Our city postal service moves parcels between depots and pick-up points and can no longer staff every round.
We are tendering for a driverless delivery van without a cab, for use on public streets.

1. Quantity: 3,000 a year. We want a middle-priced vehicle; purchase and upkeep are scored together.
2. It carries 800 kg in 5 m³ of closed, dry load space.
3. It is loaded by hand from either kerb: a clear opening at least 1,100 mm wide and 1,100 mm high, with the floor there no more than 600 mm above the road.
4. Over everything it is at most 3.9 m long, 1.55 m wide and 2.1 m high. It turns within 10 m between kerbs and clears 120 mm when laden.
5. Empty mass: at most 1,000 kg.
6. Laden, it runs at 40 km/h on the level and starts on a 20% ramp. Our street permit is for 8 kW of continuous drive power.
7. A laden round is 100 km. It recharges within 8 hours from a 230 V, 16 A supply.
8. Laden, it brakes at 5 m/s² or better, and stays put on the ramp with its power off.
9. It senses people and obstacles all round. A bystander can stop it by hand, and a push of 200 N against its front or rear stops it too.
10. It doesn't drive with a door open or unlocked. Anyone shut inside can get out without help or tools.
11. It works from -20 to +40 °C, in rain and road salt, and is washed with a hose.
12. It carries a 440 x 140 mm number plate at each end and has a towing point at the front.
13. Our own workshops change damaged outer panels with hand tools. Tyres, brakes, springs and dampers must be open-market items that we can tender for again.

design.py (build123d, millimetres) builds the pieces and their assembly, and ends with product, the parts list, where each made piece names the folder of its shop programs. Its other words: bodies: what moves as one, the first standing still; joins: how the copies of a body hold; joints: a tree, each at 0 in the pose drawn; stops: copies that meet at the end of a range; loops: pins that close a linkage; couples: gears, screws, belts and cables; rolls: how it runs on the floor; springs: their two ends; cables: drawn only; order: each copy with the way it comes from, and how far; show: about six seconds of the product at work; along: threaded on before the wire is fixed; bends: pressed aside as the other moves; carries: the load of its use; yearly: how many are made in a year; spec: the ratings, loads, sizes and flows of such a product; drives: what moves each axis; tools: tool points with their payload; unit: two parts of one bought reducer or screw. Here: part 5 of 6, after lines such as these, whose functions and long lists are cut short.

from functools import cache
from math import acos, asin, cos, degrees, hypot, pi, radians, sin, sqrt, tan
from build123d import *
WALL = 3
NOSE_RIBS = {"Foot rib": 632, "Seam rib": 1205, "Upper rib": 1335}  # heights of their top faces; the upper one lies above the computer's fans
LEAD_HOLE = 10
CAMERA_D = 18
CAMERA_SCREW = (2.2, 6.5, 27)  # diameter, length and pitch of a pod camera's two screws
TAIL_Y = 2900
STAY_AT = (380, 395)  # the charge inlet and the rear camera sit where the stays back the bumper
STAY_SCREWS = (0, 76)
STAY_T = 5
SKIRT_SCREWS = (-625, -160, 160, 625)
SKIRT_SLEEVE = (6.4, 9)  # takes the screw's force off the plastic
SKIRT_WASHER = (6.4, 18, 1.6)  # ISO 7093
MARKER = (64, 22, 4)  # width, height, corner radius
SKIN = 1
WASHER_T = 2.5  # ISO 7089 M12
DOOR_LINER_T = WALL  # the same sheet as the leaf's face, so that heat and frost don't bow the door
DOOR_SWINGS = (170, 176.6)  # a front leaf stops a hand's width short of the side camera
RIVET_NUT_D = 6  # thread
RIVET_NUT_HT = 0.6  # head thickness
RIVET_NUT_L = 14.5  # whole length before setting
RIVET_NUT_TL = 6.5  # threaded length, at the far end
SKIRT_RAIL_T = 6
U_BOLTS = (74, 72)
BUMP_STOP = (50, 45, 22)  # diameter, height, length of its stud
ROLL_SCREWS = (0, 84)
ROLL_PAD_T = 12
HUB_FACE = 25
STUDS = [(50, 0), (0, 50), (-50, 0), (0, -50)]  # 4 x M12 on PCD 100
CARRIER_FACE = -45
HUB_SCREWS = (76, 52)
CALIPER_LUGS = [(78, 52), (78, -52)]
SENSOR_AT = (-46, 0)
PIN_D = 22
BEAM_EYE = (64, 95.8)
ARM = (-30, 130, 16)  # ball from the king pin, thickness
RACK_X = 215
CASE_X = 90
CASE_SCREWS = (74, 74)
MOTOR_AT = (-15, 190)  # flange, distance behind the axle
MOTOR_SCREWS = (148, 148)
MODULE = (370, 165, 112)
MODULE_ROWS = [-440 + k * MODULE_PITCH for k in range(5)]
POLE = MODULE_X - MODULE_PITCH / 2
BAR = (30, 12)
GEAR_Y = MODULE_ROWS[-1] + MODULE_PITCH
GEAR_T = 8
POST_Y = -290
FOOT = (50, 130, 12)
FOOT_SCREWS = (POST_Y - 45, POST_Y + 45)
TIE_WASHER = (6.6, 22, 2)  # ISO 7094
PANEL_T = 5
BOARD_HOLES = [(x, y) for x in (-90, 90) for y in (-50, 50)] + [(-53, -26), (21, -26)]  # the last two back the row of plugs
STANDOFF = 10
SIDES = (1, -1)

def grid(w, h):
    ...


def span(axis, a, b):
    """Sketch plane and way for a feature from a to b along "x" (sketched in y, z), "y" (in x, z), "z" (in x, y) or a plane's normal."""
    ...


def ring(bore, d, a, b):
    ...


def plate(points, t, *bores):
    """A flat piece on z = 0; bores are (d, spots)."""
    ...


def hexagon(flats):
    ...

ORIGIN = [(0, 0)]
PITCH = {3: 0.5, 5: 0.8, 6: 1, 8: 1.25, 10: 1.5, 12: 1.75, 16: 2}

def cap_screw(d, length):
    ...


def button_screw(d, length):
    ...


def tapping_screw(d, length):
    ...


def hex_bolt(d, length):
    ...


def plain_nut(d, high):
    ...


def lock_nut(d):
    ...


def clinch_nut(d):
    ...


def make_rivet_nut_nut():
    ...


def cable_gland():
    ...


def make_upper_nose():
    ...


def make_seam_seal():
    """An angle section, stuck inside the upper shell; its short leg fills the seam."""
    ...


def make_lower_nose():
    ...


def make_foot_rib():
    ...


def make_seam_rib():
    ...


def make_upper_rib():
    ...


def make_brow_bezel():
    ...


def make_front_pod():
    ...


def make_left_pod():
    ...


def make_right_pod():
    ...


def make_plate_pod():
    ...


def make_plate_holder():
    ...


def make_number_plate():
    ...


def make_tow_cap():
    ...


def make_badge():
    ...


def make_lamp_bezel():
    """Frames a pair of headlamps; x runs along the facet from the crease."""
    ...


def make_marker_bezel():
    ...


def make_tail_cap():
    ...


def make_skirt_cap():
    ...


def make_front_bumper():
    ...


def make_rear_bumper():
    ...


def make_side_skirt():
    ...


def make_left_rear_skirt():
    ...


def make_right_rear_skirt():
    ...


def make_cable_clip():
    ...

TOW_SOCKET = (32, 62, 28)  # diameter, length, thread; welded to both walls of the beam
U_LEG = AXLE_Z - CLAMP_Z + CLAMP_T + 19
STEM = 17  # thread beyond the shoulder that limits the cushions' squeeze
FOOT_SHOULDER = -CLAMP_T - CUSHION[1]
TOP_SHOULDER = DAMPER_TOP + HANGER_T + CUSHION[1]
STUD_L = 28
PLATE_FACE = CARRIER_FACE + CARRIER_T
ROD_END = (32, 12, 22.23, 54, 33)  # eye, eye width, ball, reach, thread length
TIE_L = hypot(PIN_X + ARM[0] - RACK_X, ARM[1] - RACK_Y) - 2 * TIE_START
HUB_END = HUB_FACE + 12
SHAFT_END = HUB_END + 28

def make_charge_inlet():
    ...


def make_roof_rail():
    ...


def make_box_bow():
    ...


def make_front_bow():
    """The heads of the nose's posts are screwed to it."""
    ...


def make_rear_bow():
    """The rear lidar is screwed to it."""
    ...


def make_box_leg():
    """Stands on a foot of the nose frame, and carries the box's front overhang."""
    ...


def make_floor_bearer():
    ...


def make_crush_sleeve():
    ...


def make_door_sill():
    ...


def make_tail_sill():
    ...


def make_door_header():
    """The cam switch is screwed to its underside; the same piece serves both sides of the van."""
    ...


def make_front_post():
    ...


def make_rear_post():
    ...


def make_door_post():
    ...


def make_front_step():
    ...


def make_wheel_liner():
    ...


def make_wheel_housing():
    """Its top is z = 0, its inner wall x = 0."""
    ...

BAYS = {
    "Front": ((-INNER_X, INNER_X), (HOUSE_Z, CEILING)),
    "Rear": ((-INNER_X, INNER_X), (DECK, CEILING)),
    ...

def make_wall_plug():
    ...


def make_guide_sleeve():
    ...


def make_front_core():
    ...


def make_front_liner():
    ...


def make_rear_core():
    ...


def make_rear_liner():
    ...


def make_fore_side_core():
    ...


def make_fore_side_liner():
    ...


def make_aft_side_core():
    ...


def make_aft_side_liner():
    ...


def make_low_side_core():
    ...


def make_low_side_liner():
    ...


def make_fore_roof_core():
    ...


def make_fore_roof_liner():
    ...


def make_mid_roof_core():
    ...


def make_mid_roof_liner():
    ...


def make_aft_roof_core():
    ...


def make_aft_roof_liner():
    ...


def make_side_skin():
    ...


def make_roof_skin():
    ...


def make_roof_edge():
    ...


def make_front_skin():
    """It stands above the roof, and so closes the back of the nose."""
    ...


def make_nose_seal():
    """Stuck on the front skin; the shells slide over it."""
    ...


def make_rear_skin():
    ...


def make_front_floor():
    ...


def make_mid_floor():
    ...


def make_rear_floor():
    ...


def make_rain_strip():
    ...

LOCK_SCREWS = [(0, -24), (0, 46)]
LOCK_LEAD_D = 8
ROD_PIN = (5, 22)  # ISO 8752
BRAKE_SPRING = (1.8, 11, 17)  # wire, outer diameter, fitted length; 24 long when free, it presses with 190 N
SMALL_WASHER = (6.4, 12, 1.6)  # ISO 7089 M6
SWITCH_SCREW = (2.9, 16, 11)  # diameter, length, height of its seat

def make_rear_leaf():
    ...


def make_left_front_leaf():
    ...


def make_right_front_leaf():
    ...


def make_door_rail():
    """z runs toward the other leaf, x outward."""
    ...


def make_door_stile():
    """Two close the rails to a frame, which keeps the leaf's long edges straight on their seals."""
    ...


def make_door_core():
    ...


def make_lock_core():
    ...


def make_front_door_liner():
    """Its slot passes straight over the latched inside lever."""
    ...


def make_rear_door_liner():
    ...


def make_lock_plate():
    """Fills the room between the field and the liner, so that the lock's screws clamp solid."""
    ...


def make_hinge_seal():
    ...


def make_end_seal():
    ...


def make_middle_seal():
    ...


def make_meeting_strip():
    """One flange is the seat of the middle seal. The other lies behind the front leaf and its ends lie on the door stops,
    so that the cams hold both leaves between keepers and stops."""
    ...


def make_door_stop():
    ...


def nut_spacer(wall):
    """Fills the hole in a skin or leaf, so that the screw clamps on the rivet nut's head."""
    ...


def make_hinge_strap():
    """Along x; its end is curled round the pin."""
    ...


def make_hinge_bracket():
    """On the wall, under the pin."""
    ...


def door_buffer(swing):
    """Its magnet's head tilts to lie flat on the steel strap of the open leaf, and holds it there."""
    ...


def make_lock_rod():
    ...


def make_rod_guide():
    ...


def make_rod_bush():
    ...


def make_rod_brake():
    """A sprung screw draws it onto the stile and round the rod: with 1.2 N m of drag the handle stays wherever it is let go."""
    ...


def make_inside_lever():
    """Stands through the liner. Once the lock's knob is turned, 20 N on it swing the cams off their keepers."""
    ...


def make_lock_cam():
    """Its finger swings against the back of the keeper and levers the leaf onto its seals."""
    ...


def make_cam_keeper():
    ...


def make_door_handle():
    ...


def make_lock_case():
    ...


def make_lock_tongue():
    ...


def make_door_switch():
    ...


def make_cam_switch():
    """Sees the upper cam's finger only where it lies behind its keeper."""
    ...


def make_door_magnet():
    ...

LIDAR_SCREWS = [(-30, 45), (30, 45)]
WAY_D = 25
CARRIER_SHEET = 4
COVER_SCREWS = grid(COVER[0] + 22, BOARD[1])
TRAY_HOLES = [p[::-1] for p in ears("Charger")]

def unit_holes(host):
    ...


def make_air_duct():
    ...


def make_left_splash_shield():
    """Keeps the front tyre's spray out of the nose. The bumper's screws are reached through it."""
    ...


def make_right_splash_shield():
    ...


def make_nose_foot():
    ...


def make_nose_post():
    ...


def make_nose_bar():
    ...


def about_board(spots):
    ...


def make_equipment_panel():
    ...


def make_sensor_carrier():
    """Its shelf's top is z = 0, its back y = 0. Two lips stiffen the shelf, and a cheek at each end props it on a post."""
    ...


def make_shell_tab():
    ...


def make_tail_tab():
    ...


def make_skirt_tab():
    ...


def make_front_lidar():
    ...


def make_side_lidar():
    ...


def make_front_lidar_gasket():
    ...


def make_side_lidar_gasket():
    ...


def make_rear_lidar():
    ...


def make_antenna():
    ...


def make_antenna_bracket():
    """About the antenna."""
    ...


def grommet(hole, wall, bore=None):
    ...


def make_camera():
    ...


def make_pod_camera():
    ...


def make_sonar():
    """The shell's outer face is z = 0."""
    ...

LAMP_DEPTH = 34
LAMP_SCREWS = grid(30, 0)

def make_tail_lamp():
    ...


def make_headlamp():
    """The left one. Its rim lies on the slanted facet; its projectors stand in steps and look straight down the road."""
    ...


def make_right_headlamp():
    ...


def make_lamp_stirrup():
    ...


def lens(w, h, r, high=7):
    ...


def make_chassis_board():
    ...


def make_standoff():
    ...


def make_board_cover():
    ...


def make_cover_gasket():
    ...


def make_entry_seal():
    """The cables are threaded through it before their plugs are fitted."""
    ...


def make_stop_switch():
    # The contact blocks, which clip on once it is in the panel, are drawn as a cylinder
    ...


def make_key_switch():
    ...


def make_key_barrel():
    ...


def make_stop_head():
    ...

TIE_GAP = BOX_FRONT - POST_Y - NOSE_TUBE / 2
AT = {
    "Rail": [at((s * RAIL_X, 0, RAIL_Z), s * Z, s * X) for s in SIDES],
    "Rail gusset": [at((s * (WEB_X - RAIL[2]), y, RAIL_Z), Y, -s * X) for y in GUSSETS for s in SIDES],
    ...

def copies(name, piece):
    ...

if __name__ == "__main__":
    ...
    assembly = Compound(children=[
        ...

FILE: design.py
        *copies("Pack screw", cap_screw(5, 12)),  # Pack screw
        *copies("Tray screw", cap_screw(5, 10)),  # Tray screw
        *copies("Roof rail", make_roof_rail()),  # Roof rail
        *copies("Front bow", make_front_bow()),  # Front bow
        *copies("Box leg", make_box_leg()),  # Box leg
        *copies("Box bow", make_box_bow()),  # Box bow
        *copies("Rear bow", make_rear_bow()),  # Rear bow
        *copies("Floor bearer", make_floor_bearer()),  # Floor bearer
        *copies("Crush sleeve", make_crush_sleeve()),  # Crush sleeve
        *copies("Door sill", make_door_sill()),  # Door sill
        *copies("Tail sill", make_tail_sill()),  # Tail sill
        *copies("Door header", make_door_header()),  # Door header
        *copies("Front post", make_front_post()),  # Front post
        *copies("Rear post", make_rear_post()),  # Rear post
        *copies("Door post", make_door_post()),  # Door post
        *copies("Front step", make_front_step()),  # Front step
        *copies("Wheel liner", make_wheel_liner()),  # Wheel liner
        *copies("Wheel housing", make_wheel_housing()),  # Wheel housing
        *copies("Cam keeper", make_cam_keeper()),  # Cam keeper
        *copies("Door stop", make_door_stop()),  # Door stop
        *copies("Front core", make_front_core()),  # Front core
        *copies("Rear core", make_rear_core()),  # Rear core
        *copies("Fore side core", make_fore_side_core()),  # Fore side core
        *copies("Aft side core", make_aft_side_core()),  # Aft side core
        *copies("Low side core", make_low_side_core()),  # Low side core
        *copies("Fore roof core", make_fore_roof_core()),  # Fore roof core
        *copies("Mid roof core", make_mid_roof_core()),  # Mid roof core
        *copies("Aft roof core", make_aft_roof_core()),  # Aft roof core
        *copies("Front liner", make_front_liner()),  # Front liner
        *copies("Rear liner", make_rear_liner()),  # Rear liner
        *copies("Fore side liner", make_fore_side_liner()),  # Fore side liner
        *copies("Aft side liner", make_aft_side_liner()),  # Aft side liner
        *copies("Low side liner", make_low_side_liner()),  # Low side liner
        *copies("Fore roof liner", make_fore_roof_liner()),  # Fore roof liner
        *copies("Mid roof liner", make_mid_roof_liner()),  # Mid roof liner
        *copies("Aft roof liner", make_aft_roof_liner()),  # Aft roof liner
        *copies("Side skin", make_side_skin()),  # Side skin
        *copies("Roof skin", make_roof_skin()),  # Roof skin
        *copies("Roof edge", make_roof_edge()),  # Roof edge
        *copies("Front skin", make_front_skin()),  # Front skin
        *copies("Wall plug", make_wall_plug()),  # Wall plug
        *copies("Rear skin", make_rear_skin()),  # Rear skin
        *copies("Front floor", make_front_floor()),  # Front floor
        *copies("Mid floor", make_mid_floor()),  # Mid floor
        *copies("Rear floor", make_rear_floor()),  # Rear floor
        *copies("Rain strip", make_rain_strip()),  # Rain strip
        *copies("Box washer", ring(13, 24, 0, WASHER_T)),  # Box washer
        *copies("Box bolt", hex_bolt(12, 65)),  # Box bolt
        *copies("Box nut", lock_nut(12)),  # Box nut
        *copies("Door switch", make_door_switch()),  # Door switch
        *copies("Cam switch", make_cam_switch()),  # Cam switch
        *copies("Switch screw", tapping_screw(*SWITCH_SCREW[:2])),  # Switch screw
        *copies("Door magnet", make_door_magnet()),  # Door magnet
        *copies("Cable gland", cable_gland()),  # Cable gland
        *copies("Gland nut", plate(hexagon(15), 2.8, (12, ORIGIN))),  # Gland nut
        *copies("Step clip", make_cable_clip()),  # Step clip
        *copies("Post clip", make_cable_clip()),  # Post clip
        *copies("Door clip", make_cable_clip()),  # Door clip
        *copies("Left front leaf", make_left_front_leaf()),  # Left front leaf
        *copies("Right front leaf", make_right_front_leaf()),  # Right front leaf
        *copies("Rear leaf", make_rear_leaf()),  # Rear leaf
        *copies("Door rail", make_door_rail()),  # Door rail
        *copies("Door stile", make_door_stile()),  # Door stile
        *copies("Door core", make_door_core()),  # Door core
        *copies("Lock core", make_lock_core()),  # Lock core
        *copies("Front door liner", make_front_door_liner()),  # Front door liner
        *copies("Rear door liner", make_rear_door_liner()),  # Rear door liner
        *copies("Hinge seal", make_hinge_seal()),  # Hinge seal
        *copies("End seal", make_end_seal()),  # End seal
        *copies("Middle seal", make_middle_seal()),  # Middle seal
        *copies("Meeting strip", make_meeting_strip()),  # Meeting strip
        *copies("Hinge strap", make_hinge_strap()),  # Hinge strap
        *copies("Strap screw", button_screw(6, 20)),  # Strap screw
        *copies("Strap nut", make_rivet_nut_nut()),  # Strap nut
        *copies("Strap spacer", nut_spacer(WALL)),  # Strap spacer
        *copies("Hinge bracket", make_hinge_bracket()),  # Hinge bracket
        *copies("Bracket screw", button_screw(6, 20)),  # Bracket screw
        *copies("Post nut", make_rivet_nut_nut()),  # Post nut
        *copies("Skin shim", nut_spacer(SKIN)),  # Skin shim
        *copies("Hinge pin", cap_screw(8, 70)),  # Hinge pin
        *copies("Hinge nut", lock_nut(8)),  # Hinge nut
        *copies("Front buffer", door_buffer(DOOR_SWINGS[0])),  # Front buffer
        *copies("Door buffer", door_buffer(DOOR_SWINGS[1])),  # Door buffer
        *copies("Lock rod", make_lock_rod()),  # Lock rod
        *copies("Rod guide", make_rod_guide()),  # Rod guide
        *copies("Rod bush", make_rod_bush()),  # Rod bush
        *copies("Rod brake", make_rod_brake()),  # Rod brake
        *copies("Drag spring", ring(BRAKE_SPRING[1] - 2 * BRAKE_SPRING[0], BRAKE_SPRING[1], 0, BRAKE_SPRING[2])),  # Drag spring
        *copies("Drag washer", ring(*SMALL_WASHER[:2], 0, SMALL_WASHER[2])),  # Drag washer
        *copies("Drag screw", cap_screw(6, 70)),  # Drag screw
        *copies("Drag nut", clinch_nut(6)),  # Drag nut
        *copies("Inside lever", make_inside_lever()),  # Inside lever
        *copies("Lever pin", ring(3.4, ROD_PIN[0], -ROD_PIN[1] / 2, ROD_PIN[1] / 2)),  # Lever pin
        *copies("Lock cam", make_lock_cam()),  # Lock cam
        *copies("Door handle", make_door_handle()),  # Door handle
        *copies("Cross pin", ring(3.4, ROD_PIN[0], -ROD_PIN[1] / 2, ROD_PIN[1] / 2)),  # Cross pin
        *copies("Lock case", make_lock_case()),  # Lock case
        *copies("Lock tongue", make_lock_tongue()),  # Lock tongue
        *copies("Lock plate", make_lock_plate()),  # Lock plate
        *copies("Lock screw", button_screw(5, 20)),  # Lock screw
        *copies("Nose foot", make_nose_foot()),  # Nose foot
        *copies("Foot washer", ring(13, 24, 0, WASHER_T)),  # Foot washer
        *copies("Foot screw", cap_screw(12, 20)),  # Foot screw
        *copies("Nose post", make_nose_post()),  # Nose post
        *copies("Nose bar", make_nose_bar()),  # Nose bar
        *copies("Tie nut", make_rivet_nut_nut()),  # Tie nut
        *copies("Tie spacer", ring(6.4, 25, 0, TIE_GAP)),  # Tie spacer
        *copies("Tie washer", ring(*TIE_WASHER[:2], 0, TIE_WASHER[2])),  # Tie washer
        *copies("Tie screw", cap_screw(6, 55)),  # Tie screw
        *copies("Equipment panel", make_equipment_panel()),  # Equipment panel
        *copies("Standoff", make_standoff()),  # Standoff
        *copies("Chassis board", make_chassis_board()),  # Chassis board
        *copies("Board screw", button_screw(3, 6)),  # Board screw
        *copies("Cover gasket", make_cover_gasket()),  # Cover gasket
        *copies("Entry seal", make_entry_seal()),  # Entry seal
        *copies("Board cover", make_board_cover()),  # Board cover
        *copies("Cover screw", button_screw(5, 10)),  # Cover screw
        *copies("Air duct", make_air_duct()),  # Air duct
        *copies("Left splash shield", make_left_splash_shield()),  # Left splash shield
        *copies("Right splash shield", make_right_splash_shield()),  # Right splash shield
        *copies("Sensor carrier", make_sensor_carrier()),  # Sensor carrier
        *copies("Carrier screw", button_screw(6, 20)),  # Carrier screw
        *copies("Carrier nut", make_rivet_nut_nut()),  # Carrier nut
        *copies("Front lidar", make_front_lidar()),  # Front lidar
        *copies("Side lidar", make_side_lidar()),  # Side lidar
        *copies("Front lidar gasket", make_front_lidar_gasket()),  # Front lidar gasket
        *copies("Side lidar gasket", make_side_lidar_gasket()),  # Side lidar gasket
        *copies("Lidar screw", cap_screw(5, 12)),  # Lidar screw
        *copies("Rear lidar", make_rear_lidar()),  # Rear lidar
        *copies("Rear lidar nut", make_rivet_nut_nut()),  # Rear lidar nut
        *copies("Rear lidar screw", button_screw(6, 20)),  # Rear lidar screw
        *copies("Antenna bracket", make_antenna_bracket()),  # Antenna bracket
        *copies("Antenna", make_antenna()),  # Antenna
        *copies("Carrier grommet", grommet(WAY_D, CARRIER_SHEET, 6)),  # Carrier grommet
        *copies("Frame grommet", grommet(LEAD_HOLE, 3)),  # Frame grommet
        *copies("Door grommet", grommet(LOCK_LEAD_D, DOOR_LINER_T)),  # Door grommet
        *copies("Charge inlet", make_charge_inlet()),  # Charge inlet
        *copies("Upper nose", make_upper_nose()),  # Upper nose
        *copies("Seam seal", make_seam_seal()),  # Seam seal
        *copies("Nose seal", make_nose_seal()),  # Nose seal
        *copies("Lower nose", make_lower_nose()),  # Lower nose
        *copies("Foot rib", make_foot_rib()),  # Foot rib
        *copies("Seam rib", make_seam_rib()),  # Seam rib
        *copies("Upper rib", make_upper_rib()),  # Upper rib
        *copies("Front bumper", make_front_bumper()),  # Front bumper
        *copies("Rear bumper", make_rear_bumper()),  # Rear bumper
        *copies("Brow bezel", make_brow_bezel()),  # Brow bezel
        *copies("Front pod", make_front_pod()),  # Front pod
        *copies("Left pod", make_left_pod()),  # Left pod
        *copies("Right pod", make_right_pod()),  # Right pod
        *copies("Plate pod", make_plate_pod()),  # Plate pod
        *copies("Badge", make_badge()),  # Badge
        *copies("Tow cap", make_tow_cap()),  # Tow cap
        *copies("Lamp bezel", make_lamp_bezel()),  # Lamp bezel
        *copies("Camera", make_camera()),  # Camera
        *copies("Camera nut", plain_nut(CAMERA_D, 4)),  # Camera nut
        *copies("Pod camera", make_pod_camera()),  # Pod camera
        *copies("Camera screw", tapping_screw(*CAMERA_SCREW[:2])),  # Camera screw
        *copies("Sonar", make_sonar()),  # Sonar
        *copies("Stop switch", make_stop_switch()),  # Stop switch
        *copies("Stop head", make_stop_head()),  # Stop head
        *copies("Stop nut", plain_nut(22, 5)),  # Stop nut
        *copies("Key switch", make_key_switch()),  # Key switch
        *copies("Key barrel", make_key_barrel()),  # Key barrel
        *copies("Key nut", plain_nut(22, 5)),  # Key nut
        *copies("Headlamp", make_headlamp()),  # Headlamp
        *copies("Right headlamp", make_right_headlamp()),  # Right headlamp
        *copies("Tail lamp", make_tail_lamp()),  # Tail lamp
        *copies("Lamp stirrup", make_lamp_stirrup()),  # Lamp stirrup
        *copies("Lamp screw", button_screw(5, 10)),  # Lamp screw
        *copies("Plate holder", make_plate_holder()),  # Plate holder
        *copies("Number plate", make_number_plate()),  # Number plate
        *copies("Plate screw", button_screw(6, 35)),  # Plate screw
        *copies("Plate nut", lock_nut(6)),  # Plate nut
        *copies("Shell tab", make_shell_tab()),  # Shell tab
        *copies("Tail tab", make_tail_tab()),  # Tail tab
        *copies("Skirt tab", make_skirt_tab()),  # Skirt tab
        *copies("Tab nut", clinch_nut(6)),  # Tab nut
        *copies("Nose screw", cap_screw(6, 12)),  # Nose screw
        *copies("Guide sleeve", make_guide_sleeve()),  # Guide sleeve
        *copies("Service screw", cap_screw(6, 110)),  # Service screw
        *copies("Tail screw", cap_screw(6, 12)),  # Tail screw
        *copies("Side skirt", make_side_skirt()),  # Side skirt
        *copies("Skirt sleeve", ring(*SKIRT_SLEEVE, 0, WALL)),  # Skirt sleeve
        *copies("Skirt washer", ring(*SKIRT_WASHER[:2], 0, SKIRT_WASHER[2])),  # Skirt washer
        *copies("Skirt screw", button_screw(6, 12)),  # Skirt screw
        *copies("Left rear skirt", make_left_rear_skirt()),  # Left rear skirt
        *copies("Right rear skirt", make_right_rear_skirt()),  # Right rear skirt
        *copies("Marker lamp", lens(*MARKER)),  # Marker lamp
        *copies("Reflector", lens(60, 30, 12)),  # Reflector
        *copies("Skirt cap", make_skirt_cap()),  # Skirt cap
        *copies("Marker bezel", make_marker_bezel()),  # Marker bezel
        *copies("Tail cap", make_tail_cap()),  # Tail cap
        *copies("Plate lamp", lens(24, 60, 6, 32)),  # Plate lamp
    ])


# Names of copies


def every(*names):
    return [f"{name}-{k + 1}" for name in names for k in range(len(AT[name]))]


def some(name, *numbers):
    return [f"{name}-{k}" for k in numbers]


def share(k, of, *names):
    """The k-th of so many equal shares of each piece's copies: one corner's, one side's or one door's."""
    return [c for name in names for c in every(name)[k * len(AT[name]) // of:(k + 1) * len(AT[name]) // of]]


def place_of(copy):
    name, _, k = copy.rpartition("-")
    return AT[name][int(k) - 1]


def xyz(v):
    return [round(c, 4) + 0 for c in v]


# Pieces

S235, S355, ALU, PROFILE = "mild steel S235", "structural steel S355", "aluminium 5052-H32", "aluminium 6063-T6"
BLACK, WHITE, ZINC = "black paint", "#f3f2ec paint", "zinc steel"
SHELL, DARK = "#f3f2ec plastic", "#1d1f22 plastic"


def made(material, finish, *names):
    return {name: {"folder": name.lower().replace(" ", "_"), "material": material, "finish": finish} for name in names}


def bought(what, finish, **pieces):
    """Pieces of one bought unit, each with its grams."""
    return {name.replace("_", " "): {"bought": what, "finish": finish, "grams": grams} for name, grams in pieces.items()}


def standard(what, *names):
    return {name: {"bought": what} for name in names}


def threads(d, spots, axis, a, b, male=False, pitch=None, **more):
    plane, way = span(axis, a, b)
    return [{"male": male, "d": d, "pitch": pitch or PITCH[d], "from": xyz(p), "to": xyz(p + way), **more} for p in (plane.from_local_coords(s) for s in spots)]


PIECES = {
    **made(S355, BLACK, "Rail", "Short member", "Long member", "Tail member", "Bumper beam", "Front beam", "Beam eye", "Axle tube", "Axle flange", "Axle end", "Tow socket", "Shackle sleeve", "Pack boss", "Box pin"),
    **made(S355, BLACK, "Rail gusset", "Spring hanger", "Hanger web", "Roll pad", "Link lug", "Damper bracket", "Bump bracket", "Axle seat", "Rack bracket", "Shackle plate", "Clamp plate"),
    **made(S235, BLACK, "Loom bar", "Skirt rail", "Skirt stay", "Strip carrier", "Bumper stay", "Electrics tray", "Left splash shield", "Right splash shield", "Antenna bracket", "Nose foot", "Nose post", "Nose bar", "Equipment panel"),
    **made(S355, ZINC, "Caliper plate", "Tie rod", "Guide sleeve"),
    **made("galvanised steel DX51D", ZINC, "Lamp stirrup"),
    **made("alloy steel 42CrMo4", BLACK, "Knuckle", "Right knuckle", "Roll bar"),
    **made("alloy steel 42CrMo4", "blackened steel", "King pin", "Half shaft"),
    **made("bearing steel 100Cr6", "steel", "Seal ring"),
    **made("steel C45", ZINC, "Rear hub", "Lock rod"),
    **made("stainless steel 304", "stainless steel", "Lock cam", "Inside lever", "Hinge bracket"),
    **made("aluminium 6061-T6", "aluminium", "Door handle", "Floor bearer"),
    **made(S355, WHITE, "Hinge strap"),
    **made(ALU, "aluminium", "Switchgear plate", "Lock plate", "Sensor carrier", "Shell tab", "Tail tab", "Skirt tab", *(f"{bay} liner" for bay in BAYS)),
    **made(ALU, BLACK, "Battery tray", "Tray corner", "Tray rib", "Battery lid", "Front step", "Wheel housing", "Wheel liner"),
    **made(ALU, WHITE, "Side skin", "Roof skin", "Roof edge", "Front skin", "Rear skin"),
    **made(ALU, "#bfe8d2 paint", "Number plate"),
    **made(PROFILE, BLACK, "Pack rail"),
    **made(PROFILE, "aluminium", "Crush sleeve", "Module bar", "Roof rail", "Box bow", "Front bow", "Rear bow", "Box leg", "Door sill", "Tail sill", "Door header", "Front post", "Rear post", "Door post", "Cam keeper", "Door stop", "Door rail", "Door stile", "Meeting strip"),
    **made(PROFILE, WHITE, "Rain strip"),
    **made("copper", "copper", "Busbar"),
    **made("foam", "#e6dca8 foam", "Door core", "Lock core", *(f"{bay} core" for bay in BAYS)),  # rigid polyurethane board
    **made("foam", "black foam", "Lid gasket", "Cover gasket", "Front lidar gasket", "Side lidar gasket"),  # closed-cell EPDM sponge
    **made("plywood", "plywood", "Front floor", "Mid floor", "Rear floor"),
    **made("rubber EPDM", "black rubber", "Loom comb", "Board comb", "Entry seal", "Hinge seal", "End seal", "Middle seal"),
    **made("ASA", SHELL, "Upper nose", "Lower nose", *NOSE_RIBS, "Front pod", "Left pod", "Right pod", "Left front leaf", "Right front leaf", "Rear leaf", "Front door liner", "Rear door liner"),
    **made("ASA", DARK, "Front bumper", "Rear bumper", "Side skirt", "Left rear skirt", "Right rear skirt", "Brow bezel", "Plate pod", "Plate holder", "Badge"),
    **made("TPE", DARK, "Tow cap"),
    **made("ASA", "#08090a plastic", "Lamp bezel", "Marker bezel", "Skirt cap", "Tail cap"),
    **made("PC-ABS V0", "black plastic", "Board cover"),
    **made("PC V0", "black plastic", "Lid insulator"),
    **made("brass C260", "brass", "Rod guide", "Rod bush", "Rod brake"),
    **made("FR4", "green plastic", "Chassis board"),
    **bought("leaf spring 800 x 60, five leaves of 6, 125 N/mm", BLACK, Spring_middle=1720, Spring_arm=3400),  # the leaves run unbroken from eye to eye; the pack is drawn in three lengths so that it can flex
    **bought("rubber-metal spring bush 12 x 30 x 64", "black rubber", Spring_bush=110),
    **bought("U-bolt M12 for a 60 mm axle, class 10.9", ZINC, U_bolt=270),
    **bought("all-metal lock nut ISO 7042 M12, class 10", ZINC, U_bolt_nut=19),  # tightened to 90 N m
    **bought("rubber cushion for a damper's 12 mm stem, 36 x 12, 60 Shore A", "black rubber", Damper_cushion=11),
    **bought("retaining washer for a damper's cushion, 10.5 x 40 x 2.5", ZINC, Damper_foot_washer=23, Damper_top_washer=23),
    **bought("slit rubber D-bush for a 30 mm anti-roll bar", "black rubber", Roll_bush=70),
    **bought("steel strap for an anti-roll bar's D-bush", ZINC, Roll_strap=230),
    **bought("anti-roll bar link, 80 mm, with two rubber-metal bushes for M12", BLACK, Roll_link=260),
    **bought("telescopic hydraulic damper, 110 mm stroke, shouldered stems M10", BLACK, Damper_tube=850, Damper_rod=270),
    **bought("conical rubber bump stop 50 x 45 on a steel base with an M10 stud, 70 Shore A, 6 kN at 20 mm", "black rubber", Bump_stop=130),
    **bought("steel wheel 13 x 4J, 4 x 100, with tubeless tyre 145/75 R13 LT", BLACK, Tyre=6400, Wheel=6200),
    **bought("push-in hub cap 160", DARK, Hub_cap=80),
    **bought("wheel nut M12 x 1.5", ZINC, Wheel_nut=20),
    **bought("knurled wheel stud M12 x 1.5 x 38", ZINC, Wheel_stud=42),
    **bought("brake disc 230 x 11, 4 x 100", "cast iron", Brake_disc=3200),
    **bought("floating hydraulic brake caliper, 42 mm piston, with pads", ZINC, Front_caliper=2300),
    **bought("floating hydraulic brake caliper, 30 mm piston, with self-locking 12 V parking motor, with pads", ZINC, Rear_caliper=2900),
    **bought("wheel hub unit 4 x 100, sealed double-row ball bearing, with studs and speed sensor", "steel", Hub_housing=1300, Hub_spindle=1900),
    **bought("double-row angular contact ball bearing 3206-2RS, 30 x 62 x 23.8, C 30 kN, C0 21 kN", "steel", Bearing_outer=160, Bearing_inner=130),
    **bought("castle nut DIN 935 M20 x 1.5, class 10", ZINC, Hub_nut=70),
    **bought("spring pin ISO 8752 4 x 28, zinc flake coated", ZINC, Hub_pin=2),
    **bought("magnetic encoder ring for a wheel hub, 50 x 102, 48 pole pairs", "steel", Encoder_ring=80),
    **bought("Hall wheel speed sensor 12 V, M10 x 1, IP69K", "black plastic", Speed_sensor=20),
    **bought("wrapped PTFE-lined bush 22 x 25 x 20", "bronze", King_pin_bush=17),
    **bought("press-in sealing cap 25 x 5, NBR rubber over a steel cup, 0.25 oversize", "black rubber", King_pin_cap=7),
    **bought("PTFE-faced bronze thrust washer 22 x 42 x 2, maintenance-free", "bronze", Thrust_washer=17),
    **bought("electric steering rack 12 V 550 W: brushless motor, 18:1 worm, pinion angle sensor, CAN controller", "aluminium", Steering_gear=6500, Steering_rack=1550),
    **bought("spherical tie-rod joint M12, maintenance-free, 19 kN", ZINC, Rod_end=59, Rod_end_ball=26),
    **bought("spherical tie-rod joint M12 left-hand, maintenance-free, 19 kN", ZINC, Outer_rod_end=59, Outer_ball=26),
    **bought("thin nut DIN 439 M12 left-hand", ZINC, Outer_jam_nut=8),
    **bought("hardened rod-end spacer 12 x 16 x 4", ZINC, Rack_spacer=3, Arm_spacer=3),
    **bought("axle reducer 10.5:1, two-stage helical gearbox with bevel differential", "aluminium", Reducer_case=10500, Differential=5600, Lay_gear=1900, Side_gear=600, Input_gear=250),
    **bought("permanent-magnet traction motor 96 V 8 kW, 35 N m rated, 110 N m peak, 4500 rpm, with resolver and thermistor", "aluminium", Motor_stator=19000, Motor_rotor=9000),
    **bought("LiFePO4 battery module 9.6 V 180 Ah with thermistor and sense board", "#4a5560 plastic", Cell_module=12500),
    **bought("crimped cable lug 35 mm2, M6", "tin", Cable_lug=20),
    **bought("two-pole power connector 250 A, M32 panel socket with its keyed plug", "orange plastic", Power_socket=180),
    **bought("manual service disconnect with 250 A fuse, IP67, M32", "orange plastic", Service_plug=160),
    **bought("12-way signal connector, M32 panel socket with its keyed plug", "black plastic", Signal_socket=70),
    **bought("panel nut M32 x 1.5", "brass", Socket_nut=30),

    **bought("driving computer 12 V 150 W, 500 TOPS, in a sealed finned case, IP65, with two guarded fans outside", "dark grey paint", Driving_computer=6000),
    **bought("automotive Ethernet switch 12 V 6 W, IP67", "dark grey paint", Network_switch=450),
    **bought("GNSS and inertial navigation unit with 5G modem and data logger 12 V 8 W, IP67", "dark grey paint", Navigation_unit=450),
    **bought("fuse and relay box 12 V 150 A, IP67, with main relay and CAN-switched outputs", "black plastic", Fuse_box=700),
    **bought("electro-hydraulic brake actuator 12 V 300 W with tandem master cylinder, four-channel ABS, CAN and two stop inputs", "aluminium", Brake_actuator=4800),
    **bought("parking brake controller 12 V 30 A with a capacitor store for three applications, CAN, two stop inputs and two wheel speed inputs", "black plastic", Parking_controller=520),
    **bought("vehicle sounder and horn 12 V 20 W, IP67", "black plastic", Sounder=300),
    **bought("radial fan 12 V 18 W, 100 m3/h, IP68, with guard and a spigot for flat duct", "black plastic", Bay_fan=350),
    **bought("flat PVC ventilation duct 110 x 54, cut to length", "white plastic", Air_duct=560),
    **bought("auxiliary LiFePO4 battery 12 V 50 Ah with protection and thermistor", "black plastic", Auxiliary_battery=6500),
    **bought("main contactor 250 A, coil 12 V 4 W", "black plastic", Main_contactor=450),
    **bought("return contactor 250 A, coil 12 V 4 W", "black plastic", Return_contactor=450),
    **bought("fuse 250 A 150 V DC in its holder", "white plastic", Main_fuse=250),
    **bought("precharge relay with resistor 47 ohm", "aluminium", Precharge_unit=130),
    **bought("battery management and protection unit, 30 cells, with current sensor, insulation monitor, three coil drivers and CAN", "grey plastic", Battery_manager=350),
    **bought("traction inverter 96 V 350 A peak, CAN, resolver input, with a 50 A fused outlet", "aluminium", Motor_controller=3800),
    **bought("on-board charger 3.3 kW with DC/DC converter 96 V to 13.8 V 1 kW, cooled by its own guarded IP68 fan", "aluminium", Charger=5350),
    **bought("long-range lidar 12 V 15 W, IP69K, Ethernet", "black plastic", Front_lidar=1100),
    **bought("solid-state wide-angle lidar 12 V 10 W, IP69K, Ethernet", "black plastic", Side_lidar=750),
    **bought("solid-state blind-spot lidar 12 V 8 W, IP69K, Ethernet", "black plastic", Rear_lidar=400),
    **bought("self-adhesive GNSS and 5G puck antenna 70 x 18, with its coaxial leads", "black plastic", Antenna=110),
    **bought("automotive camera 12 V 2 W, IP69K, keyed M18 body", "black plastic", Camera=25),
    **bought("automotive camera 12 V 2 W, IP69K, with a two-hole flange", "black plastic", Pod_camera=25),
    **bought("panel nut M18 x 1", "black plastic", Camera_nut=2),
    **bought("ultrasonic sensor 12 V in a self-adhesive holder", "#34373b plastic", Sonar=18),
    **bought("emergency stop button 22 mm, low 34 mm head, twist release, 2 NC", "red plastic", Stop_switch=35, Stop_head=10, Stop_nut=4),
    **bought("left LED headlamp 12 V 12 W for a face swept 22 degrees, aimed by two screws, with light ring and amber direction indicator, common minus", "#ffffff plastic", Headlamp=320),
    **bought("right LED headlamp 12 V 12 W for a face swept 22 degrees, aimed by two screws, with light ring and amber direction indicator, common minus", "#ffffff plastic", Right_headlamp=320),
    **bought("LED tail, stop, turn and reversing lamp 12 V 6 W with reflector, common minus", "red plastic", Tail_lamp=260),
    **bought("self-adhesive LED number plate lamp 12 V 0.5 W", "black plastic", Plate_lamp=20),
    **bought("self-adhesive LED marker lamp 12 V 1 W", "white plastic", Marker_lamp=15),
    **bought("self-adhesive reflector 60 x 30", "grey plastic", Reflector=12),
    **bought("bendable safety contact strip 24 x 20 with a self-adhesive U foot for 4 mm, 2 NC, opens at 25 N and 2 mm, made to length", "black rubber", Contact_strip=420),
    **bought("self-adhesive safety contact strip 16 x 36 x 1190, 2 NC", "black rubber", Tail_strip=420),
    **bought("self-adhesive rubber door buffer 30 x 29 with a tilting 100 N holding magnet", "black rubber", Front_buffer=45),
    **bought("self-adhesive rubber door buffer 30 x 21 with a tilting 100 N holding magnet", "black rubber", Door_buffer=38),
    **bought("compression spring, wire 1.8, outer 11, free length 24, 27 N/mm", ZINC, Drag_spring=4),
    **bought("inductive proximity switch 12 V, NPN, 5 mm on all metals (factor 1), IP67, with two slots", "black plastic", Cam_switch=20),
    **bought("motor cam lock 12 V 4 W with worm gear, position switch, gasket, key override and inside release", "stainless steel", Lock_case=210, Lock_tongue=140),
    **bought("self-adhesive reed switch 12 V 0.5 A", "black plastic", Door_switch=20),
    **bought("self-adhesive actuator magnet for a reed switch", "black plastic", Door_magnet=10),
    **bought("sealed key switch 22 mm, IP67, off and on, key comes out in both, with potted leads", "chrome", Key_switch=45, Key_barrel=12, Key_nut=4),
    **bought("membrane vent M32 x 1.5 with burst relief, for battery cases", "black plastic", Pack_vent=20),
    **bought("twin tube clamp DIN 3015-3 for 6 mm, with cover plate", "black plastic", Hose_clamp=40),
    **bought("self-adhesive nylon cable clip for 4 mm", "white plastic", Step_clip=1, Post_clip=1, Door_clip=1),
    **bought("hex lock nut M12x1.5, 15 across flats, 2.8 high", "brass", Gland_nut=2),
    **bought("weld stud M8 x 20, ISO 13918 PT, steel 4.8, copper plated", "steel", Earth_stud=7),
    **bought("bare ring terminal 16 mm2, M8", "tin", Ring_terminal=6),
    **bought("large washer ISO7093 M6, 18 x 1.6", "blackened steel", Skirt_washer=3),
    **bought("steel compression limiter 6.4 x 10 x 2.4", ZINC, Strap_spacer=0.9),
    **bought("steel compression limiter 6.4 x 9 x 3", ZINC, Skirt_sleeve=0.7),
    **bought("stainless shim washer 6.4 x 10 x 0.4", "stainless steel", Skin_shim=0.15),
    **bought("aluminium spacer 6.4 x 25 x 5", "aluminium", Tie_spacer=6),
    **bought("extra large washer ISO 7094, 6.6 x 22 x 2", ZINC, Tie_washer=5),
    **bought("EPDM sleeve grommet for a 10 mm tube in a 13 mm hole, 44 long", "black rubber", Wall_plug=4),
    **bought("self-adhesive EPDM angle seal 13 x 4, cut from the roll", "black rubber", Seam_seal=65),
    **bought("self-adhesive hollow EPDM seal 12 x 12, cut from the roll", "light grey rubber", Nose_seal=300),
    **bought("slit EPDM cable grommet for a 6 mm cable, hole 25, wall 4", "black rubber", Carrier_grommet=4),
    **bought("EPDM cable grommet, hole 10, wall 3", "black rubber", Frame_grommet=1),
    **bought("EPDM cable grommet, hole 8, wall 3", "black rubber", Door_grommet=1),
    **bought("blind rivet nut M6, reduced head, sheet 0.5-3, steel", ZINC, Post_nut=3.4, Strap_nut=3.4, Tie_nut=3.4, Carrier_nut=3.4, Rear_lidar_nut=3.4, Strip_nut=3.4),
    **bought("charging inlet 230 V 16 A with sealing cap, M32", "black plastic", Charge_inlet=90),
    **bought("spring pin ISO 8752 5 x 22, zinc flake coated", ZINC, Cross_pin=2, Lever_pin=2),
    **bought("hexagon standoff M3 x 10, male and female", "brass", Standoff=2),
    # A screw that has no lock nut goes in with thread locker
    **standard("ISO4017 M12x90", "Spring bolt"),
    **standard("ISO4017 M12x65", "Box bolt", "Link bolt"),
    **standard("ISO4017 M12x60", "Pack bolt"),
    **standard("ISO4017 M6x45", "Hose clamp bolt"),
    **standard("ISO4017 M12x35", "Axle bolt"),
    **standard("ISO4762 M12x20", "Foot screw"),
    **standard("ISO4762 M12x55", "Arm screw"),
    **standard("ISO4017 M12x40", "Rack screw"),
    **standard("ISO4762 M10x40", "Hub screw"),
    **standard("ISO4762 M10x30", "Motor screw"),
    **standard("ISO4762 M10x25", "Caliper screw"),
    **standard("ISO4762 M10x35", "Steering gear screw"),
    **standard("ISO4762 M10x20", "Retainer screw", "Roll screw"),
    **standard("ISO4762 M8x70", "Hinge pin"),
    **standard("ISO4762 M6x110", "Service screw"),
    **standard("ISO4762 M6x70", "Drag screw"),
    **standard("ISO4762 M6x55", "Tie screw"),
    **standard("ISO4762 M6x20", "Strip screw"),
    **standard("ISO4762 M6x18", "Module screw"),
    **standard("ISO4762 M6x12", "Pole screw", "Nose screw", "Tail screw"),
    **standard("ISO4762 M5x12", "Pack screw", "Lidar screw"),
    **standard("ISO4762 M5x10", "Panel screw", "Tray screw"),
    **standard("ISO7380 M6x20", "Strap screw", "Bracket screw", "Carrier screw", "Rear lidar screw"),
    **standard("ISO7380 M6x35", "Plate screw"),
    **standard("ISO7380 M6x12", "Skirt screw"),
    **standard("ISO7380 M5x20", "Lock screw"),
    **standard("ISO7380 M5x10", "Lid screw", "Lamp screw", "Cover screw"),
    **standard("ISO7380 M3x6", "Board screw"),
    **standard("TAPPING 2.2x6.5", "Camera screw"),
    **standard("TAPPING 2.9x16", "Switch screw"),
    **standard("ISO4026 M10x30", "King pin screw"),
    **standard("ISO7040 M12", "Spring nut", "Link nut", "Arm nut", "Box nut"),
    **standard("ISO7040 M10", "Damper foot nut", "Damper top nut", "Bump nut", "Steering gear nut"),
    **standard("ISO7040 M8", "Hinge nut", "Earth nut"),
    **standard("ISO7040 M6", "Hose clamp nut", "Plate nut"),
    **standard("ISO4035 M12", "Jam nut"),
    **standard("ISO4035 M10", "King pin nut"),
    **standard("ISO7089 M20", "Hub washer"),
    **standard("ISO7089 M12", "Box washer", "Pack washer", "Foot washer"),
    **standard("ISO7089 M6", "Drag washer", "Strip washer"),
    **standard("ORING 53x3", "Tube seal"),
    **standard("ORING 42x2.5", "Thrust seal"),
    **standard("GLAND M12", "Cable gland"),
    **standard("STANDOFF M5x6", "Lid post"),
    **standard("CLINCH M6", "Tab nut", "Drag nut"),
}
THREADS = {
    "Tow socket": threads(16, ORIGIN, "z", TOW_SOCKET[1], TOW_SOCKET[1] - TOW_SOCKET[2]),
    "Earth stud": threads(8, ORIGIN, "z", 1, 20, True),
    "Gland nut": threads(12, ORIGIN, "z", 0, 2.8, pitch=1.5),
    "Pack boss": threads(12, ORIGIN, "z", 0, 24),
    "Skirt rail": threads(6, [(y, 0) for y in SKIRT_SCREWS], "z", 0, SKIRT_RAIL_T),
    "Bumper stay": threads(6, [(STAY_AT[0], z) for _, z in grid(*STAY_SCREWS)], "y", TAIL_Y - WALL, TAIL_Y - WALL - STAY_T),
    "Electrics tray": threads(5, TRAY_HOLES, "z", 0, PANEL_T),
    "U bolt": threads(12, grid(0, U_BOLTS[1]), "z", 40 - U_LEG, -U_LEG, True),
    "Damper tube": threads(10, ORIGIN, "z", FOOT_SHOULDER, FOOT_SHOULDER - STEM, True),
    "Damper rod": threads(10, ORIGIN, "z", TOP_SHOULDER, TOP_SHOULDER + STEM, True),
    "Bump stop": threads(10, ORIGIN, "z", 0, BUMP_STOP[2], True),
    "U bolt nut": threads(12, ORIGIN, "z", 0, 13.3),
    "Roll pad": threads(10, grid(*ROLL_SCREWS), "z", 0, ROLL_PAD_T),
    "Wheel nut": threads(12, ORIGIN, "z", 0, 14, pitch=1.5),
    "Wheel stud": threads(12, ORIGIN, "z", 2, STUD_L, True, 1.5),
    "Hub spindle": threads(12, STUDS, "z", HUB_FACE + 2, HUB_FACE + STUD_L, True, 1.5),
    "Hub housing": threads(10, grid(*HUB_SCREWS), "z", PLATE_FACE, PLATE_FACE + 12),
    **dict.fromkeys(("Front caliper", "Rear caliper"), threads(10, CALIPER_LUGS, "z", PLATE_FACE, PLATE_FACE + 18)),
    "Beam eye": threads(10, ORIGIN, "y", -BEAM_EYE[0] / 2, -PIN_D / 2),
    "Steering rack": threads(12, grid(2 * RACK_X, 0), "z", ARM[2] / 2, -12),
    "Rod end": threads(12, ORIGIN, "z", -ROD_END[3], ROD_END[4] - ROD_END[3], True),
    "Outer rod end": threads(12, ORIGIN, "z", -ROD_END[3], ROD_END[4] - ROD_END[3], True, left=True),
    "Outer jam nut": threads(12, ORIGIN, "z", 0, 6, left=True),
    "Tie rod": threads(12, ORIGIN, "z", 0, 28) + threads(12, ORIGIN, "z", TIE_L, TIE_L - 28, left=True),
    "Reducer case": [*(t for s in SIDES for t in threads(12, grid(*CASE_SCREWS), "x", s * CASE_X, s * (CASE_X - 22))), *threads(10, [(MOTOR_AT[1] + u, v) for u, v in grid(*MOTOR_SCREWS)], "x", MOTOR_AT[0], MOTOR_AT[0] - 22)],
    "Axle end": threads(10, grid(*HUB_SCREWS), "z", CARRIER_FACE, CARRIER_FACE - 12) + threads(10, [SENSOR_AT], "z", CARRIER_FACE, CARRIER_FACE - 12, pitch=1),
    "Speed sensor": threads(10, ORIGIN, "z", 0, -12, True, 1),
    "Hub nut": threads(20, ORIGIN, "z", 0, 22, pitch=1.5),
    "Half shaft": threads(20, ORIGIN, "z", SHAFT_END, HUB_END + 1, True, 1.5),
    "Module bar": threads(6, [(0, y) for y in (*MODULE_ROWS, GEAR_Y)], "z", -BAR[1] / 2, BAR[1] / 2),
    "Cell module": threads(6, grid(2 * POLE, 0), "z", MODULE[2], MODULE[2] - 12),
    "Switchgear plate": threads(5, unit_holes("pack"), "z", 0, GEAR_T),
    **dict.fromkeys(("Power socket", "Service plug", "Signal socket", "Pack vent", "Charge inlet"), threads(32, ORIGIN, "z", 0, -16, True, 1.5)),
    "Socket nut": threads(32, ORIGIN, "z", 0, 6, pitch=1.5),
    **dict.fromkeys(("Post nut", "Strap nut", "Tie nut", "Carrier nut", "Rear lidar nut", "Strip nut"), threads(RIVET_NUT_D, ORIGIN, "z", RIVET_NUT_HT - RIVET_NUT_L + RIVET_NUT_TL, RIVET_NUT_HT - RIVET_NUT_L)),
    "Lock case": threads(5, LOCK_SCREWS, "z", 0, 12),
    "Nose foot": threads(12, [(0, y - POST_Y) for y in FOOT_SCREWS], "z", 0, FOOT[2]),
    "Equipment panel": threads(5, unit_holes("panel") + about_board(COVER_SCREWS), "z", 0, PANEL_T) + threads(3, about_board(BOARD_HOLES), "z", 0, PANEL_T),
    "Standoff": threads(3, ORIGIN, "z", 0, -6, True) + threads(3, ORIGIN, "z", STANDOFF, STANDOFF - 7),
    **dict.fromkeys(("Front lidar", "Side lidar"), threads(5, LIDAR_SCREWS, "z", 0, 12)),
    "Camera": threads(CAMERA_D, ORIGIN, "z", 0, -17, True, 1),
    "Camera nut": threads(CAMERA_D, ORIGIN, "z", 0, 4, pitch=1),
    **dict.fromkeys(("Stop switch", "Key switch"), threads(22, ORIGIN, "z", 0, -13, True, 1.5)),
    **dict.fromkeys(("Stop nut", "Key nut"), threads(22, ORIGIN, "z", 0, 5, pitch=1.5)),
    **dict.fromkeys(("Headlamp", "Right headlamp", "Tail lamp"), threads(5, LAMP_SCREWS, "z", -LAMP_DEPTH, 12 - LAMP_DEPTH)),
}
for name, listed in THREADS.items():
    PIECES[name]["threads"] = listed
for name in ("Tyre", "Bump stop", "Damper cushion", "Roll bush", "Front buffer", "Door buffer", "Carrier grommet", "Frame grommet", "Door grommet", "Wall plug", "Seam seal"):
    PIECES[name].update(material="rubber", finish="black rubber")
for name in ("Steering rack", "Differential", "Lay gear", "Side gear", "Input gear", "Motor rotor"):
    PIECES[name]["finish"] = "steel"
PIECES["Hub cap"]["material"] = "PP"
PIECES["Nose seal"]["material"] = "rubber EPDM"
PIECES["Air duct"]["material"] = "PVC"
PIECES["Earth stud"]["material"] = S235
PIECES["Oil seal"] = {"bought": "rotary shaft seal 40 x 52 x 7, type AS", "material": "rubber NBR", "finish": "black rubber", "grams": 14}


# Joins


def nearest(names, hosts, kind):
    """Joins each copy to the host whose origin is nearest."""
    return [[c, min(hosts, key=lambda h: (place_of(h).position - place_of(c).position).length), kind] for c in names]


def each(names, hosts, kind):
    return [[c, h, kind] for c in names for h in hosts]


LEAF_COPIES = every("Left front leaf", "Right front leaf", "Rear leaf")
LINER_COPIES = every("Front door liner", "Rear door liner")
CORE_COPIES = [["Door core-1", "Lock core-1"], ["Door core-2", "Lock core-2"], some("Door core", 3, 4), some("Door core", 5, 6)]
JOINS = [
    # MAG welds: ladder frame, axles and nose frame
    *each(every("Short member", "Long member", "Tail member", "Loom bar", "Bumper beam"), every("Rail"), "weld"),
    *nearest(every("Rail gusset", "Spring hanger", "Shackle sleeve", "Damper bracket", "Bump bracket", "Box pin"), every("Rail"), "weld"),
    *(j for k in range(4) for j in each(share(k, 4, "Hanger web"), share(k, 4, "Spring hanger"), "weld")),
    *nearest(every("Roll pad"), every("Short member"), "weld"),
    *nearest(every("Pack boss", "Skirt stay"), every("Long member", "Tail member"), "weld"),
    *nearest(every("Earth stud"), every("Tail member", "Equipment panel"), "weld"),  # stud welds
    *each(every("Skirt rail"), every("Long member"), "weld"),
    *each(every("Electrics tray"), every("Tail member"), "weld"),
    *each(every("Tow socket"), ["Bumper beam-1"], "weld"),
    *each(every("Bumper stay"), ["Bumper beam-2"], "weld"),
    *each(every("Beam eye", "Rack bracket") + share(0, 2, "Axle seat", "Link lug"), every("Front beam"), "weld"),
    *nearest(every("Axle flange", "Axle end") + share(1, 2, "Axle seat", "Link lug"), every("Axle tube"), "weld"),
    *nearest(every("Nose foot"), every("Nose post"), "weld"),
    *each(every("Nose bar"), every("Nose post"), "weld"),
    *nearest(every("Antenna bracket"), every("Nose post"), "weld"),
    *each(every("Left splash shield", "Right splash shield"), ["Nose bar-1"], "weld"),
    *each(every("Equipment panel"), every("Nose bar")[2:], "weld"),
    # MIG welds in aluminium: battery tray, box frame and door frames
    *each(every("Battery tray"), every("Pack rail", "Module bar", "Tray corner", "Tray rib"), "weld"),
    *each(every("Wheel liner"), every("Front step"), "weld"),
    *each(every("Floor bearer")[:4], every("Door sill"), "weld"),
    *each(["Floor bearer-5", "Box bow-5", "Rear bow-1"], every("Tail sill"), "weld"),
    *each(every("Front bow", "Box bow")[:4], every("Roof rail"), "weld"),
    *each(["Box bow-4"], every("Front post", "Front step", "Box leg"), "weld"),
    *nearest(every("Front post", "Door post", "Rear post"), every("Roof rail"), "weld"),
    *nearest(every("Door post"), every("Door sill"), "weld"),
    *nearest(every("Door post"), every("Door header"), "weld"),
    *nearest(every("Rear post"), every("Tail sill"), "weld"),
    *nearest(every("Cam keeper", "Door stop"), every("Door sill", "Door header"), "weld"),
    *(j for k in range(4) for j in each(share(k, 4, "Door stile"), share(k, 4, "Door rail"), "weld")),
    ["Front step-1", "Floor bearer-1", "weld"],
    *each(every("Wheel housing"), some("Floor bearer", 4, 5), "weld"),
    # polyurethane adhesive: sleeves, panels, floor, doors and fixings of the shells; self-adhesive parts by their own tape
    *nearest(every("Crush sleeve")[10:], every("Pack rail"), "glue"),
    *nearest(every("Crush sleeve")[:10], every("Floor bearer"), "glue"),
    *nearest(every("Loom comb", "Board comb"), every("Short member", "Long member", "Tail member", "Loom bar", "Nose bar"), "glue"),
    ["Lid insulator-1", "Battery lid-1", "glue"],
    *each(every("Cover gasket", "Entry seal"), every("Equipment panel"), "glue"),
    *each(every("Air duct"), every("Nose bar")[2:5], "glue"),
    *nearest(every("Antenna"), every("Antenna bracket"), "glue"),
    *nearest(every("Front lidar gasket", "Side lidar gasket"), every("Front lidar", "Side lidar"), "glue"),
    *(j for bay in BAYS for j in nearest(every(f"{bay} liner"), every(f"{bay} core"), "glue")),
    *(j for bay in BAYS for j in nearest(every(f"{bay} core"), every(f"{bay.split()[-1].capitalize()} skin"), "glue")),
    *nearest(every("Roof rail", "Front post", "Door post", "Rear post", "Door sill", "Tail sill", "Rain strip"), every("Side skin"), "glue"),
    *each(every("Roof skin"), every("Roof rail", "Roof edge"), "glue"),
    *each(every("Front skin"), every("Front post", "Nose seal"), "glue"),
    *each(every("Rear skin"), every("Rear post"), "glue"),
    *each(every("Front floor", "Step clip"), every("Front step"), "glue"),
    *nearest(every("Post clip"), every("Door post", "Door header"), "glue"),
    *each(every("Mid floor"), every("Floor bearer")[:4], "glue"),
    *each(every("Rear floor"), [*some("Floor bearer", 4, 5), "Box bow-5"], "glue"),
    *(j for k in range(4) for j in each(share(k, 4, "Door rail", "Door stile", "Hinge seal", "End seal") + CORE_COPIES[k] + [every("Middle seal", "Meeting strip")[k]], [LEAF_COPIES[k]], "glue")),
    *(j for k in range(4) for j in each([LINER_COPIES[k]], CORE_COPIES[k] + share(k, 4, "Door rail", "Door stile"), "glue")),
    *nearest(every("Lock plate", "Door magnet"), LEAF_COPIES, "glue"),
    *nearest(every("Lock plate", "Door clip"), LINER_COPIES[:2], "glue"),
    *each(every("Brow bezel", "Seam seal", "Upper rib", "Front pod", "Left pod", "Right pod") + every("Shell tab")[8:12], every("Upper nose"), "glue"),
    *each(every("Badge", "Foot rib", "Seam rib") + every("Shell tab")[4:8], every("Lower nose"), "glue"),
    *each(every("Plate pod", "Lamp bezel") + every("Shell tab")[:4] + every("Sonar")[:8], every("Front bumper"), "glue"),
    *each(every("Tail tab", "Tail strip", "Plate lamp", "Marker bezel", "Tail cap") + every("Sonar")[8:12] + every("Marker lamp")[2:], every("Rear bumper"), "glue"),
    *(j for k in range(2) for j in each(share(6 + k, 8, "Sonar") + share(k, 2, "Reflector", "Skirt cap") + some("Marker lamp", k + 1), some("Side skirt", k + 1), "glue")),
    ["Skirt tab-1", "Left rear skirt-1", "glue"],
    ["Skirt tab-2", "Right rear skirt-1", "glue"],
    ["Contact strip-1", "Strip carrier-1", "glue"],
    *nearest(every("Front buffer", "Door buffer"), every("Hinge bracket"), "glue"),
    *nearest(every("Door switch"), every("Door header"), "glue"),
    *nearest(every("Rod guide") + every("Rod bush")[::2], every("Door rail")[:4], "glue"),
    *nearest(every("Rod bush")[1::2], LEAF_COPIES[:2], "glue"),
    # press fits, set nuts and caps; bought bushes, seals and spring pins are drawn at the size of their holes, without their oversize
    *nearest(every("Spring bush")[2::3], every("Shackle sleeve"), "press"),
    *([bush, arm, "press"] for k in range(4) for bush, arm in zip(share(k, 4, "Spring bush"), share(k, 4, "Spring arm"))),
    *each(every("Wall plug"), every("Front skin"), "press"),
    *nearest(every("King pin"), every("Beam eye"), "press"),
    *nearest(every("King pin bush", "King pin cap"), every("Knuckle", "Right knuckle"), "press"),
    *nearest(every("Oil seal"), every("Axle end"), "press"),
    *nearest(every("Bearing inner", "Seal ring", "Hub pin"), every("Half shaft"), "press"),
    *nearest(every("Wheel stud", "Encoder ring"), every("Rear hub"), "press"),
    *each(every("Lid post"), every("Battery tray"), "press"),
    *nearest(every("Tab nut"), every("Shell tab", "Tail tab", "Skirt tab"), "press"),
    *nearest(every("Drag nut"), every("Door stile"), "press"),
    *nearest(every("Cross pin", "Lever pin"), every("Lock rod"), "press"),
    *nearest(every("Post nut"), every("Door post"), "crimp"),
    *nearest(every("Strap nut"), every("Door rail"), "crimp"),
    *nearest(every("Carrier nut"), every("Nose post"), "crimp"),
    *each(every("Tie nut"), every("Front bow"), "crimp"),
    *each(every("Strip nut"), ["Bumper beam-1"], "crimp"),
    *each(every("Rear lidar nut"), every("Rear bow"), "crimp"),
    *nearest(every("Hub cap"), every("Wheel"), "snap"),
    ["Tow cap-1", "Front bumper-1", "snap"],
]


# Bodies and joints

HANDS = ("left", "right")
KNUCKLES = every("Knuckle", "Right knuckle")
STRIKERS = 2 * every("Front beam") + every("Axle tube")  # what meets each bump stop
WHEEL_NAMES = [f"{end} {hand} wheel" for end in ("front", "rear") for hand in HANDS]
DOOR_NAMES = [f"{hand} {end} door" for end in ("front", "rear") for hand in HANDS]
ENDS = ("front", "rear")
LINK_NAMES = [f"{end} {hand} link" for end in ENDS for hand in HANDS]


def unsprung(k):
    """What springs, dampers and links add to an axle."""
    cushions = share(k, 2, "Damper cushion")
    return share(k, 2, "Axle seat", "Spring middle", "Clamp plate", "U bolt", "U bolt nut", "Damper tube", "Damper foot washer", "Damper foot nut", "Link lug") + cushions[::4] + cushions[1::4] + share(k, 2, "Link bolt", "Link nut")[1::2]


BODIES = {
    "frame": every("Rail"),
    "front axle": every("Front beam", "Beam eye", "King pin", "King pin screw", "King pin nut", "Thrust washer", "Thrust seal", "Rack bracket", "Steering gear", "Steering gear screw", "Steering gear nut") + unsprung(0),
    "rear axle": every("Reducer case", "Motor stator", "Motor screw", "Tube seal", "Axle tube", "Axle flange", "Axle bolt", "Axle end", "Oil seal", "Bearing outer", "Retainer screw", "Rear caliper", "Speed sensor") + share(1, 2, "Caliper plate", "Caliper screw") + unsprung(1),
    **{f"{end} roll bar": share(k, 2, "Roll bar") + share(k, 2, "Link bolt", "Link nut")[::2] for k, end in enumerate(ENDS)},
    **{name: share(k, 4, "Roll link") for k, name in enumerate(LINK_NAMES)},
    "rack": every("Steering rack", "Rack screw", "Rack spacer", "Rod end ball"),
    "rotor": every("Motor rotor", "Input gear"),
    "lay shaft": every("Lay gear"),
    "differential": every("Differential"),
    **{f"{hand} knuckle": [KNUCKLES[k]] + share(k, 2, "King pin bush", "King pin cap", "Outer ball", "Arm spacer", "Hub housing", "Hub screw", "Front caliper", "Arm screw", "Arm nut") + share(k, 4, "Caliper plate", "Caliper screw") for k, hand in enumerate(HANDS)},
    **{f"{hand} tie rod": share(k, 2, "Tie rod", "Rod end", "Jam nut", "Outer rod end", "Outer jam nut") for k, hand in enumerate(HANDS)},
    **{name: share(k, 4, "Wheel", "Tyre", "Hub cap", "Wheel nut", "Brake disc") + share(k % 2, 2, *(("Hub spindle",), ("Half shaft", "Side gear", "Bearing inner", "Rear hub", "Wheel stud", "Hub washer", "Hub nut", "Hub pin", "Seal ring", "Encoder ring"))[k // 2]) for k, name in enumerate(WHEEL_NAMES)},
    **{name: [LEAF_COPIES[k], LINER_COPIES[k], *CORE_COPIES[k], *share(k, 4, "Door rail", "Door stile", "Hinge seal", "End seal", "Hinge strap", "Strap screw", "Strap spacer", "Strap nut"), *share(k % 2, 2, *(("Middle seal", "Rod guide", "Rod bush", "Rod brake", "Drag spring", "Drag washer", "Drag screw", "Drag nut", "Lock case", "Lock plate", "Lock screw", "Door grommet", "Door clip"), ("Meeting strip", "Door magnet"))[k // 2])] for k, name in enumerate(DOOR_NAMES)},
    **{f"{hand} handle": share(k, 2, "Lock rod", "Lock cam", "Door handle", "Cross pin", "Inside lever", "Lever pin") for k, hand in enumerate(HANDS)},
    **{f"{hand} lock": share(k, 2, "Lock tongue") for k, hand in enumerate(HANDS)},
    "stop button": every("Stop head"),
    "key": every("Key barrel"),
}


def joint(moves, kind, on, point, axis, name=None, **more):
    return {"name": name or moves, "type": kind, "on": on, "moves": moves, "at": xyz(point), "axis": xyz(axis), **more}


HANDLE_SWING = 135
UNLOCKED = [{f"{hand} lock": 90, f"{hand} handle": HANDLE_SWING} for hand in HANDS]
